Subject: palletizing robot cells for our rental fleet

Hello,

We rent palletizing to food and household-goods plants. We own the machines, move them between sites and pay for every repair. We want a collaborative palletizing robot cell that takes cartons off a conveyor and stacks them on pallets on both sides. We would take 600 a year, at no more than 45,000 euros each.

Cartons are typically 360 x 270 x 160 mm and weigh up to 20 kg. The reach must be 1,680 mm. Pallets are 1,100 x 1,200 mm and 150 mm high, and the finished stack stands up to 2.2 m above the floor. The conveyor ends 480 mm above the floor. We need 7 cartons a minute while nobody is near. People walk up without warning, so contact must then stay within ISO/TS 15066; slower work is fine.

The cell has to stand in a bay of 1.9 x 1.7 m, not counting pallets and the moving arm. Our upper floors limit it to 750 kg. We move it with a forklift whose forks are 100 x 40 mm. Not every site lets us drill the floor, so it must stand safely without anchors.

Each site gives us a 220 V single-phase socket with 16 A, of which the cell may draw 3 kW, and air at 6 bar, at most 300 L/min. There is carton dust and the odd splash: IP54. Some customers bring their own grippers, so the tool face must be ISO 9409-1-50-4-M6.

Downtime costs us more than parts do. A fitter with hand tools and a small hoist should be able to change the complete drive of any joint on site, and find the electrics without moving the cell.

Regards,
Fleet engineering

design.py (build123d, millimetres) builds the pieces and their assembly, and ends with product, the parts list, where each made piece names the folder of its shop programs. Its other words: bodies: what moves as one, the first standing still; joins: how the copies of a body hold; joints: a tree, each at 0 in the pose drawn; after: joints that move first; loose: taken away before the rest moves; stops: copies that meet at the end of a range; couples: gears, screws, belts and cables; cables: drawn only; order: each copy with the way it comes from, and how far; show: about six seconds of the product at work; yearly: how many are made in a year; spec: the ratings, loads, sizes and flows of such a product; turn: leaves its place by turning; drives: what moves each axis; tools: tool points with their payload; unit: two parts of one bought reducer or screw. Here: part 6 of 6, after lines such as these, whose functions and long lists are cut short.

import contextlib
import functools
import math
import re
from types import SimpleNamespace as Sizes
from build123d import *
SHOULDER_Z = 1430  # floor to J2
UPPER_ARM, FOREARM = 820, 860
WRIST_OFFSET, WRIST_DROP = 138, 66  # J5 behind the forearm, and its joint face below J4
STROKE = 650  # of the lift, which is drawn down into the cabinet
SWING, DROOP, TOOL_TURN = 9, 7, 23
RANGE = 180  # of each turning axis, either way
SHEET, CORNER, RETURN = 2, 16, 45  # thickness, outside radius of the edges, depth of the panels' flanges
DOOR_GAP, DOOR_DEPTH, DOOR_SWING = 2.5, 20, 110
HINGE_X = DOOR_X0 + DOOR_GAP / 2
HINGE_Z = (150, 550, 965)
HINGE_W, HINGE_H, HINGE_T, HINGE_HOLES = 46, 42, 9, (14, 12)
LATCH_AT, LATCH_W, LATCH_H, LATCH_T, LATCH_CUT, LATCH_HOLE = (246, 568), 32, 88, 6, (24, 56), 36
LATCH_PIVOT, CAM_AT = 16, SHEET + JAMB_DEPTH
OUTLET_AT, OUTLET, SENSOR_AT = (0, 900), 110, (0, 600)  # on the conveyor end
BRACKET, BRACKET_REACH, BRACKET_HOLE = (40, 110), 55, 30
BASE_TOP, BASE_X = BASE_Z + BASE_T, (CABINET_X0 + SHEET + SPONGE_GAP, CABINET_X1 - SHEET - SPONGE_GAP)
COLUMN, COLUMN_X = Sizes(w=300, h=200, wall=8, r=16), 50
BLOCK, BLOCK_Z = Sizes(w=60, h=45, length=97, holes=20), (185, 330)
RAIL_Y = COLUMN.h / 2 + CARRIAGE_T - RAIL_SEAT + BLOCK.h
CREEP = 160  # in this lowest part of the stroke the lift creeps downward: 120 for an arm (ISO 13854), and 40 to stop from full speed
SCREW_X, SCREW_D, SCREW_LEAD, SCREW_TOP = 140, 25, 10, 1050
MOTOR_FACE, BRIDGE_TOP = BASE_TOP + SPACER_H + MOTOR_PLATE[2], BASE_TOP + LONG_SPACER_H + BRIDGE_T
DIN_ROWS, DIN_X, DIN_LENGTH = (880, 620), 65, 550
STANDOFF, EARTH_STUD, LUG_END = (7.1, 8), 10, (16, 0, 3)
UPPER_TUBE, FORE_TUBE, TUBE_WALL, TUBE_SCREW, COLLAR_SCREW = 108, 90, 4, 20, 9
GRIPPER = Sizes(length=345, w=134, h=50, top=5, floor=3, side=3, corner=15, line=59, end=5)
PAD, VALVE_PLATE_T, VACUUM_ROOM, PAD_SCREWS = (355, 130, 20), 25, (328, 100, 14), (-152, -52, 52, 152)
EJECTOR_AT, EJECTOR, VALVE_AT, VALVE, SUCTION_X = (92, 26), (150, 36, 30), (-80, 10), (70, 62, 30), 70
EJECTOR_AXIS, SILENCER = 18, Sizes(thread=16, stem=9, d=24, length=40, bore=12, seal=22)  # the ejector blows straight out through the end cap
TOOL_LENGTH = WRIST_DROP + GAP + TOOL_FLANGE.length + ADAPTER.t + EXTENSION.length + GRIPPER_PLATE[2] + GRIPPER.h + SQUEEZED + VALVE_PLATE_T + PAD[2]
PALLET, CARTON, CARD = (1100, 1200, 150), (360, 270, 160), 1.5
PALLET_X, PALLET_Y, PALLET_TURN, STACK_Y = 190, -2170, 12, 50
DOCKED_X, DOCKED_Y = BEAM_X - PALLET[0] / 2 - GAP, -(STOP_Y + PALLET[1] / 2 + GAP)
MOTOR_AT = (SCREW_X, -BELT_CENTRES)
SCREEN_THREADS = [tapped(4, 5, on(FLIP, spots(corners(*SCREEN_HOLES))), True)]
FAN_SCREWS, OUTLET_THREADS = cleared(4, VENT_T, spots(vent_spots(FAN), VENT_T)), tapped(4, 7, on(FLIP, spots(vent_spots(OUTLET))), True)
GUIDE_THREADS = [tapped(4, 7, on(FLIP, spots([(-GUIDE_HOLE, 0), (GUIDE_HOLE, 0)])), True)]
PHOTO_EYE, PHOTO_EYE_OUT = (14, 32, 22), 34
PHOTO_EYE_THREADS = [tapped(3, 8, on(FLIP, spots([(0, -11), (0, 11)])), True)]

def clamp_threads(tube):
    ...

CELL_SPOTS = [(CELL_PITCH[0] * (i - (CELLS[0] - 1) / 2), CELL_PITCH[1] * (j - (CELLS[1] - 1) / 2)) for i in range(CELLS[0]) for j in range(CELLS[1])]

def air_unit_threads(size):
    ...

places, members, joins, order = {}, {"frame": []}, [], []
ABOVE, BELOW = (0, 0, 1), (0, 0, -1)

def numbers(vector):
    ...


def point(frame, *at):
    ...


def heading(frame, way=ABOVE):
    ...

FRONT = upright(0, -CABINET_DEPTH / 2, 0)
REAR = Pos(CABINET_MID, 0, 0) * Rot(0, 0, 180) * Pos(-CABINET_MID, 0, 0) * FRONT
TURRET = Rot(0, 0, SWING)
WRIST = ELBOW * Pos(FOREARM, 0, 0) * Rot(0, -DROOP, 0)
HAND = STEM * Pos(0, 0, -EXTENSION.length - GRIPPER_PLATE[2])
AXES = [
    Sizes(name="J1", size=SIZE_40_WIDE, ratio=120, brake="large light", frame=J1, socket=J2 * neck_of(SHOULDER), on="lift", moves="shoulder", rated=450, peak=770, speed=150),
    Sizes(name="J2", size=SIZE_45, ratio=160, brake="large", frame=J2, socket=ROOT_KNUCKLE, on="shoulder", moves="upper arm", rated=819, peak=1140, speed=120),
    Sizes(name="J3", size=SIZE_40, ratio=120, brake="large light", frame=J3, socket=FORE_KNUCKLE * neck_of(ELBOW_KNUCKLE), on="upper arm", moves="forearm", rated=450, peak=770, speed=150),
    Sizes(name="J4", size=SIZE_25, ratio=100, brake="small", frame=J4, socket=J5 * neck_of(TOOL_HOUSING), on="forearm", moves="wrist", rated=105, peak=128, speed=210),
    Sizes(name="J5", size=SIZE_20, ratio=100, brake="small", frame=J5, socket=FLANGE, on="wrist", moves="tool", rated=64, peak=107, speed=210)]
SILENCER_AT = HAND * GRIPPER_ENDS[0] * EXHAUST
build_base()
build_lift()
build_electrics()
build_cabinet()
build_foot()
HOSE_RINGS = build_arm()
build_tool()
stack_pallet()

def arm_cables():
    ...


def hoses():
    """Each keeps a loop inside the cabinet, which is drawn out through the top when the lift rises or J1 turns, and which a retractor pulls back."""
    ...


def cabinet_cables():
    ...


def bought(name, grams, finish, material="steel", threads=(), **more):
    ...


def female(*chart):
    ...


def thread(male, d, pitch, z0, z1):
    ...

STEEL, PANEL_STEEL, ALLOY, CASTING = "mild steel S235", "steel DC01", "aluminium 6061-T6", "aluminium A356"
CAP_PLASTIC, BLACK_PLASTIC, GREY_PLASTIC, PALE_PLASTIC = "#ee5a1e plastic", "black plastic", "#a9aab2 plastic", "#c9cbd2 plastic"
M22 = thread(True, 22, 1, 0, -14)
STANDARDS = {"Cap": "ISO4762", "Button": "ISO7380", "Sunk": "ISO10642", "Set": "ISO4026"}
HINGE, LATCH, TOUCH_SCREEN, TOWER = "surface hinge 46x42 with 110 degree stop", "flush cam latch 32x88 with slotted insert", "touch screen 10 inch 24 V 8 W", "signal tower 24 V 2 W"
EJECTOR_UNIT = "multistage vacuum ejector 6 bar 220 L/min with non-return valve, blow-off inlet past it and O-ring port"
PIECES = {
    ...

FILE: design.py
    "Latch cam": bought("latch cam 68 mm", 30, "zinc steel"),
    "Screen": bought(TOUCH_SCREEN, 900, PALE_PLASTIC, "ABS", female(*SCREEN_THREADS)), "Screen glass": bought(TOUCH_SCREEN, 100, "#8f919d plastic", "glass"),
    "Screen seal": bought(TOUCH_SCREEN, 8, "grey rubber", "silicone"),
    "Key switch": bought("key switch 22 mm 24 V 3 A with legend ring", 110, "chrome", "zinc", M22), "Stop button": bought("emergency stop button 22 mm, 2 NC, 24 V 3 A", 80, "red plastic", "PA6", M22),
    "Push button": bought("push button 22 mm 24 V 3 A", 40, "green plastic", "PA6", M22), "Isolator": bought("main switch 2-pole 230 V 25 A", 180, "red plastic", "PA6", M22),
    "Release selector": bought("key-operated rotary switch 22 mm, off and five positions, 24 V", 110, "chrome", "zinc", M22),
    "Tower foot": bought(TOWER, 90, BLACK_PLASTIC, "PC", M22), "Tower pole": bought(TOWER, 60, "aluminium", "aluminium"),
    "Tower head": bought(TOWER, 50, BLACK_PLASTIC, "PC"), "Tower lens": bought(TOWER, 40, CAP_PLASTIC, "PC"),
    "Ring nut M22": bought("ring nut M22x1", 3, BLACK_PLASTIC, "PA6", thread(False, 22, 1, 0, 5)),
    **{name: bought(f"lock nut M{d}x1.5", d / 3, "brass", "brass", thread(False, d, 1.5, 0, 4)) for name, d in (("Lock nut M12", 12), ("Lock nut M20x1.5", 20), ("Lock nut M25", 25), ("Lock nut M32", 32))},
    "Mains gland": bought("cable gland M20x1.5", 15, BLACK_PLASTIC, "PA6", thread(True, 20, 1.5, 0, -10)), "Sensor gland": bought("cable gland M12x1.5", 5, BLACK_PLASTIC, "PA6", thread(True, 12, 1.5, 0, -10)),
    "Air inlet": bought("bulkhead push-in union 10 mm, M20x1.5", 45, "brass", "brass", thread(True, 20, 1.5, 0, -10)),
    "Conduit fitting": bought("conduit fitting M25x1.5", 25, BLACK_PLASTIC, "PA6", thread(True, 25, 1.5, 0, -10)), "Hose bush": bought("conduit slide bush M32x1.5 with flared polymer liner", 70, "chrome", "brass", thread(True, 32, 1.5, 0, -10)),
    "Hose guide": bought("slanted trumpet guide for conduit 26 mm", 70, BLACK_PLASTIC, "PA6", female(*GUIDE_THREADS)), "Hose elbow": bought("swivel elbow, conduit 26 to tube 8, M20x1.5", 40, BLACK_PLASTIC, "PA6", thread(True, 20, 1.5, 0, -8)),
    "Filter fan": bought("filter fan 150 mm 24 V 5 W", 500, PALE_PLASTIC, "ABS"), "Clinch nut M4": {"bought": "CLINCH M4"}, "Outlet filter": bought("outlet filter 110 mm", 90, PALE_PLASTIC, "ABS", female(OUTLET_THREADS)),
    "Carton sensor": bought("diffuse photoelectric sensor 24 V, 500 mm range", 20, BLACK_PLASTIC, "PBT-GF30", female(*PHOTO_EYE_THREADS)),
    "DIN rail": bought(f"DIN rail 35x7.5, {DIN_LENGTH} long", 185, "zinc steel"), "Earth lug": bought("ring lug M5 for 2.5 mm2", 2, "copper", "copper"), "Grommet": bought("grommet 50x3", 8, "black rubber", "rubber EPDM"),
    "Earth stud": bought("earthing weld stud M5x10 with 14 mm flange", 2, "copper", STEEL, thread(True, 5, 0.8, 1, EARTH_STUD)), "Standoff": {"bought": "STANDOFF M5x8"},
    "Breaker": bought("circuit breaker 2-pole 230 V C16", 240, "white plastic", "PA6"), "Logic supply": bought("power supply 230 V to 24 V 240 W", 1000, "aluminium", "aluminium"),
    "Safety controller": bought("robot safety controller PL d category 3, CANopen Safety, with safe position, speed and force, 24 V", 350, "yellow plastic", "PC"), "Safety relay": bought("two-channel safety relay, 3 contacts 60 V DC 2 A", 180, "yellow plastic", "PC"),
    "IO coupler": bought("EtherCAT I/O, 16 in 16 out, 24 V", 350, PALE_PLASTIC, "PC"),
    "Motion controller": bought("motion controller with EtherCAT and CANopen, 24 V 30 W", 1100, "dark grey paint", "aluminium"), "Mains filter": bought("mains filter 230 V 20 A", 600, "zinc steel"),
    "Contactor": bought("contactor 25 A with mirror contact, 24 V coil", 480, "dark grey plastic", "PA6"), "Brake chopper": bought("brake chopper 48 V 40 A", 500, "blue plastic", "PC"),
    "Trunk breaker": bought("electronic circuit breaker 48 V DC 32 A, two-way, 62 A for 2 s", 200, "grey plastic", "PA6"),
    "Release unit": bought("brake release unit with 48 V 0.8 Ah NiMH battery, 24 V charger, 2 A fuse and CANopen", 1100, "dark grey paint", "aluminium"),
    "Terminal strip": bought("terminal strip with fuses, 2 A for 48 V and 4 A for 24 V", 450, "grey plastic", "PA6"), "Drive supply": bought("power supply 230 V to 48 V 3000 W with fans", 4000, "aluminium", "aluminium"),
    "Lift drive": bought("EtherCAT servo drive 230 V 1 kW with brake output and two-channel STO", 1400, "dark grey plastic", "PC"), "Braking resistor": bought("braking resistor 2 ohm 300 W with thermostat", 700, "aluminium", "aluminium"),
    "Air regulator": bought("filter regulator G3/8 with shut-off valve and gauge", 550, "dark grey paint", "aluminium"),
    "Breather": bought("breather vent M12x1.5", 12, "stainless steel", "stainless steel 304", thread(True, 12, 1.5, 0, -6)),
    "Holder sleeve": bought("compression limiter for M6, 8x12", 2, "brass", "brass"),
    "Hose tie": bought("cable tie 8 wide, black", 2, "black plastic", "PA6"), "Cable clip": bought("self-adhesive cable clip, two ways, for a 120 tube", 3, "black plastic", "PA6"),
    "Upper band clamp": bought("band clamp 108 with M6 boss", 120, "stainless steel", "stainless steel 304", female(*clamp_threads(UPPER_TUBE))),
    "Black band clamp": bought("band clamp 108 with M6 boss, black", 120, "black paint", threads=female(*clamp_threads(UPPER_TUBE))),
    "Forearm band clamp": bought("band clamp 90 with M6 boss", 100, "stainless steel", "stainless steel 304", female(*clamp_threads(FORE_TUBE))),
    "Ejector": bought(EJECTOR_UNIT, 230, BLACK_PLASTIC, "PA6-GF30", female(*air_unit_threads(EJECTOR))), "Port seal": bought(EJECTOR_UNIT, 0.3, "black rubber", "rubber NBR"),
    "Bonded seal M4": bought("bonded sealing washer M4", 0.2, "zinc steel"), "Cable bush": bought("two-hole sealing grommet 18 mm, for 8 and 3 mm", 2, "black rubber", "rubber EPDM"),
    "Silencer": bought("through-flow air silencer M16x1.5", 14, BLACK_PLASTIC, "PA6", thread(True, SILENCER.thread, 1.5, 0, -SILENCER.stem)),
    "Outlet seal": bought("rubber sealing ring 16x22x6.5", 1.4, "black rubber", "rubber EPDM"),
    "Air valve": bought("bistable solenoid valve 3/2 with normally closed blow-off valve, 24 V 2 W", 160, "aluminium", "aluminium", female(*air_unit_threads(VALVE))),
    "Vacuum switch": bought("vacuum switch 24 V, M10x1", 15, "stainless steel", "brass", thread(True, 10, 1, 0, -12)), "Check valve": bought("barbed ball check valve cartridge 12 mm", 2, "grey plastic", "acetal (POM)"),
    **{name: {"bought": f"{STANDARDS[name.split()[0]]} {name.split()[-1]}"} for name in places if " screw M" in name},
    **{name: {"bought": f"ISO2338 {name.split()[-1]}"} for name in places if name.startswith("Dowel")},
    **{f"Nut M{d}": {"bought": f"ISO4032 M{d}"} for d in (4, 5, 16)}, "Washer M8": {"bought": "ISO7089 M8"}, "Toothed washer M5": bought("toothed lock washer DIN 6797 M5", 0.3, "zinc steel"),
    "Pallet": bought("plastic pallet 1100x1200x150", 16000, "#1f56b0 plastic", "HDPE", prop=True), "Carton": bought("carton 360x270x160", 400, "#b81c32 paint", "card", prop=True)}
for piece_name, piece in PIECES.items():
    if "bought" not in piece:
        piece["folder"] = piece_name.lower().replace(" ", "_")


def reach_to(x, y, z, turn, lift=0):
    """The axes' values that put the suction face level at (x, y, z), turned by that angle."""
    out, up = math.sqrt(x * x + y * y - WRIST_OFFSET ** 2), z + TOOL_LENGTH - SHOULDER_Z - lift
    span, swing = math.hypot(out, up), math.degrees(math.atan2(y, x) - math.atan2(WRIST_OFFSET, out)) - SWING
    lean = 90 - math.degrees(math.atan2(up, out) + math.acos((UPPER_ARM ** 2 + span ** 2 - FOREARM ** 2) / (2 * UPPER_ARM * span)))
    bend = 90 - DROOP - math.degrees(math.acos((UPPER_ARM ** 2 + FOREARM ** 2 - span ** 2) / (2 * UPPER_ARM * FOREARM)))
    values = {"lift": lift, "J1": swing, "J2": lean, "J3": bend, "J4": -lean - bend, "J5": turn - SWING - TOOL_TURN - swing}
    return {name: round(value, 1) for name, value in values.items()}


def door_joints(side, frame):
    door, latch = f"{side} door", f"{side} latch"
    return [{"name": door, "type": "hinge", "on": "frame", "moves": door, "at": numbers(point(frame, HINGE_X, HINGE_Z[1], HINGE_T)), "axis": [0, 0, -1], "range": [0, DOOR_SWING],
             "after": {latch: -90}},
            {"name": latch, "type": "hinge", "on": door, "moves": latch, "at": numbers(point(frame, LATCH_AT[0], LATCH_AT[1] + LATCH_PIVOT, 0)), "axis": heading(frame),
             "holds_by": ["Latch cam-1", "Door jamb-2"] if side == "front" else ["Latch cam-2", "Door jamb-4"]}]


# A carton waits on the conveyor with its middle in the sensor's beam, and goes to the gap in the far corner of the second layer.
CONVEYOR = (800, 0, SENSOR_AT[1] - BRACKET[1] / 2 + SHEET + PHOTO_EYE[2] / 2 + CARTON[2] / 2)
PLACE = (DOCKED_X + CARTON[0] + 2, DOCKED_Y + STACK_Y - 1.5 * (CARTON[1] + 2), PALLET[2] + 2 * CARTON[2])
STEER = (PALLET_X - DOCKED_X) / math.sin(math.radians(PALLET_TURN))  # from the pallet's middle to the point about which the truck turns it
PUSH = round(PALLET_Y + STEER * (1 - math.cos(math.radians(PALLET_TURN))) - DOCKED_Y, 1)
product = {
    "name": "Collaborative palletizer, 20 kg, 1680 mm",
    "yearly": 600,
    "pieces": PIECES,
    "bodies": members,
    "joins": joins,
    "joints": [
        {"name": "lift", "type": "slide", "on": "frame", "moves": "lift", "at": [COLUMN_X, RAIL_Y, sum(BLOCK_Z) / 2], "axis": [0, 0, 1], "range": [0, STROKE]},
        {"name": "lift screw", "type": "hinge", "on": "frame", "moves": "lift screw", "at": [SCREW_X, 0, BASE_TOP], "axis": [0, 0, 1]},
        {"name": "lift motor", "type": "hinge", "on": "frame", "moves": "lift motor", "at": [*MOTOR_AT, MOTOR_FACE], "axis": [0, 0, 1]},
        # J3 counts its range from the straight arm. Inside these ranges the controller keeps the links off each other and off the cabinet.
        *[{"name": a.name, "type": "hinge", "on": a.on, "moves": a.moves, "at": numbers(a.frame.position),
           "range": [k * RANGE - (90 + DROOP) * (a.name == "J3") for k in (-1, 1)],
           "axis": list(ABOVE) if a.name in ("J1", "J5") else heading(TURRET, (0, 1, 0))} for a in AXES],
        *[{"name": f"{a.name} rotor", "type": "hinge", "on": a.on, "moves": f"{a.name} rotor", "at": numbers(point(a.frame, 0, 0, -a.size.core.wall)),
           "axis": list(ABOVE) if a.name in ("J1", "J5") else heading(TURRET, (0, 1, 0))} for a in AXES],
        *door_joints("front", FRONT), *door_joints("rear", REAR),
        # The pallet stands free on the floor, and a truck brings it to its stop
        {"name": "pallet", "type": "turn-slide", "on": "frame", "moves": "load", "at": [PALLET_X, PALLET_Y + STEER, 0], "axis": [0, -1, 0], "about": [0, 0, 1],
         "range": {"slide": [PUSH, 1.5 * PALLET[1]], "turn": [-PALLET_TURN, 0]}, "after": {"pallet.turn": -PALLET_TURN}, "loose": True}],
    "stops": [{"joint": "lift", "at": 0, "between": ["Carriage-1", "Buffer-1"]}, {"joint": "lift", "at": STROKE, "between": ["Buffer-3", "Stop bar-1"]},
              {"joint": "front door", "at": DOOR_SWING, "between": ["Hinge leaf-1", "Hinge-1"]}, {"joint": "rear door", "at": DOOR_SWING, "between": ["Hinge leaf-4", "Hinge-4"]}],
    "couples": [
        {"follows": "lift screw", "drive": "lift", "ratio": -360 / SCREW_LEAD, "between": ["Ball screw-1", "Ball nut-1"], "unit": True},
        {"follows": "lift motor", "drive": "lift screw", "between": ["Motor pulley-1", "Screw pulley-1"], "belt": "Lift belt-1"},
        *[{"follows": f"{a.name} rotor", "drive": a.name, "ratio": -a.ratio, "between": [a.cam, a.flexspline], "unit": True} for a in AXES]],
    "drives": [{"joint": "lift", "by": ["Lift motor-1", "Lift motor shaft-1"], "rated": 3400, "peak": 8000, "speed": 200, "brake": True},
               *[{"joint": a.name, "by": [a.stator, a.rotor], "rated": a.rated, "peak": a.peak, "speed": a.speed, "brake": True} for a in AXES]],
    "tools": [{"on": "Foam pad-1", "at": numbers(point(WRIST, 0, WRIST_OFFSET, -TOOL_LENGTH)), "payload_kg": 20}],
    # Mains, 220 V 16 A: gland, isolator, breaker, filter; from there to the logic supply, and through both contactors to the drive supply and the lift drive.
    # The mains lead is wired in by the installer, and ends here just outside its gland
    # Both doors open only with a tool, so the shell guards the live terminals, the belt and the screw.
    # Earth: from the gland to its own screw on the backplate; from three more screws to filter, base and shell, and by a strap to each door.
    # 48 V, 62 A from the drive supply: brake chopper with its resistor, terminal strip, trunk breaker, short hose, base connector (40 A), then a trunk of 6 mm2 (40 A) to J3.
    # J1 and J2 hang on crimped taps of 3 x 2.5 mm2 a pole, and each large board's inlet bears 69 A. The breaker is electronic, so it needs no surplus from the supply:
    # it holds 32 A, and opens at 35 A in 5 s, at 62 A in 2 s and on a short in 10 ms. A cycle at work draws 13 A at most.
    # The wrist: 1.5 mm2 from the 15 A fuse on the J3 board to J4, and on to J5.
    # Release line, 48 V, 1.5 A: 2 A fuse, safety relay, then with the CAN pair from board to board. It alone feeds each joint's brake coil and gate drivers, and the tool board.
    # To free a person after a stop or a power cut, the release unit's battery feeds that line at the terminal strip, but only while the contactors' mirror contacts show the drives dead.
    # The key selector picks one joint, whose brake opens while the release button is held. Its board shorts the windings, so that it sinks slowly, and drops the brake in over 5 deg/s.
    # 24 V, 10 A from the logic supply: controllers, I/O, screen, tower, fan, sensors and the lift drive's brake output. EtherCAT links controller, I/O and lift drive.
    # J1 to J5: motor, brake and both encoders plug into the underside of the joint's own drive board, which makes its own 12 V and 3.3 V.
    # Each motor is wound for 43 V at its axis's full speed. Currents, rated and peak: J1 and J3 37 and 63 A, J2 55 and 75 A, J4 12 and 15 A, J5 8 and 12 A.
    # Lift: motor on the orange cable and encoder on the green one, to the lift drive; both brakes on the blue ones, from the drive's brake output through the safety relay.
    # Limit switches, carton sensor and both pallet sensors go to the I/O.
    # Three stop buttons, safety edge (through the short hose), radar socket, reset button, key switch, both creep switches and the screw brake's encoder go to the safety controller.
    # So does the CAN pair: each drive board has two channels, each with its own controller, encoder sensors, current amplifier and transceiver, which report position, speed and torque every 4 ms.
    # From them it keeps the arm in its zone, under 250 mm/s and under 110 N, the limit for an abdomen (ISO/TS 15066): 0.7 J in a chest, against 1.6 allowed. A missing or differing report trips it too.
    # When it trips, it opens the safety relay, the lift drive's STO inputs and both contactors. So every gate driver and brake coil is dead, whatever a sinking axis feeds back; the bistable valve keeps the vacuum.
    # It also trips if the screw runs over 220 mm/s, as with a broken belt, or down at over 50 mm/s while either creep switch or the screw's counted turns put the lift in its lowest 160.
    # From full speed the lift then stands within 30, with 130 left for an arm; from 50 mm/s it stops within 6 of the safety edge's 15.
    # Tool board, fed from the J5 board: 24 V for air valve and vacuum switch. Air, 6 bar: inlet, regulator, long hose, J5 shaft, valve, ejector, silencer.
    # A thin tube from the valve blows cartons off, past the ejector's non-return valve.
    "cables": hoses() + arm_cables() + cabinet_cables(),
    "order": order,

    "show": [
        {"move": {"pallet.turn": -PALLET_TURN, **reach_to(*CONVEYOR[:2], CONVEYOR[2] + 400, 90)}, "seconds": 1.2},
        {"move": {"pallet.slide": PUSH, **reach_to(*CONVEYOR, 90)}, "seconds": 0.8},
        {"move": reach_to(*CONVEYOR[:2], CONVEYOR[2] + 650, 90, CREEP), "seconds": 1.0},
        {"move": reach_to(*PLACE[:2], PLACE[2] + 800, 0, 330), "seconds": 2.2},
        {"move": reach_to(*PLACE, 0, CREEP), "seconds": 1.5},
        {"move": reach_to(*PLACE[:2], PLACE[2] + 700, 0, CREEP), "seconds": 0.9},
        {"move": {"lift": CREEP, **{a.name: 0 for a in AXES}}, "seconds": 1.4}],
    "spec": {"grams": 600000, "volts": 220, "watts": 3000, "ip": 54, "mates": [["Tool flange-1", "PCD 50"]],
             "flows": [{"of": "air", "bar": 0.6, "bore": 2.5, "in": numbers(point(HAND, *CELL_SPOTS[0], -GRIPPER.h - VALVE_PLATE_T)),
                        "out": numbers(point(SILENCER_AT, 0, 0, SILENCER.length - 3))}]},
}
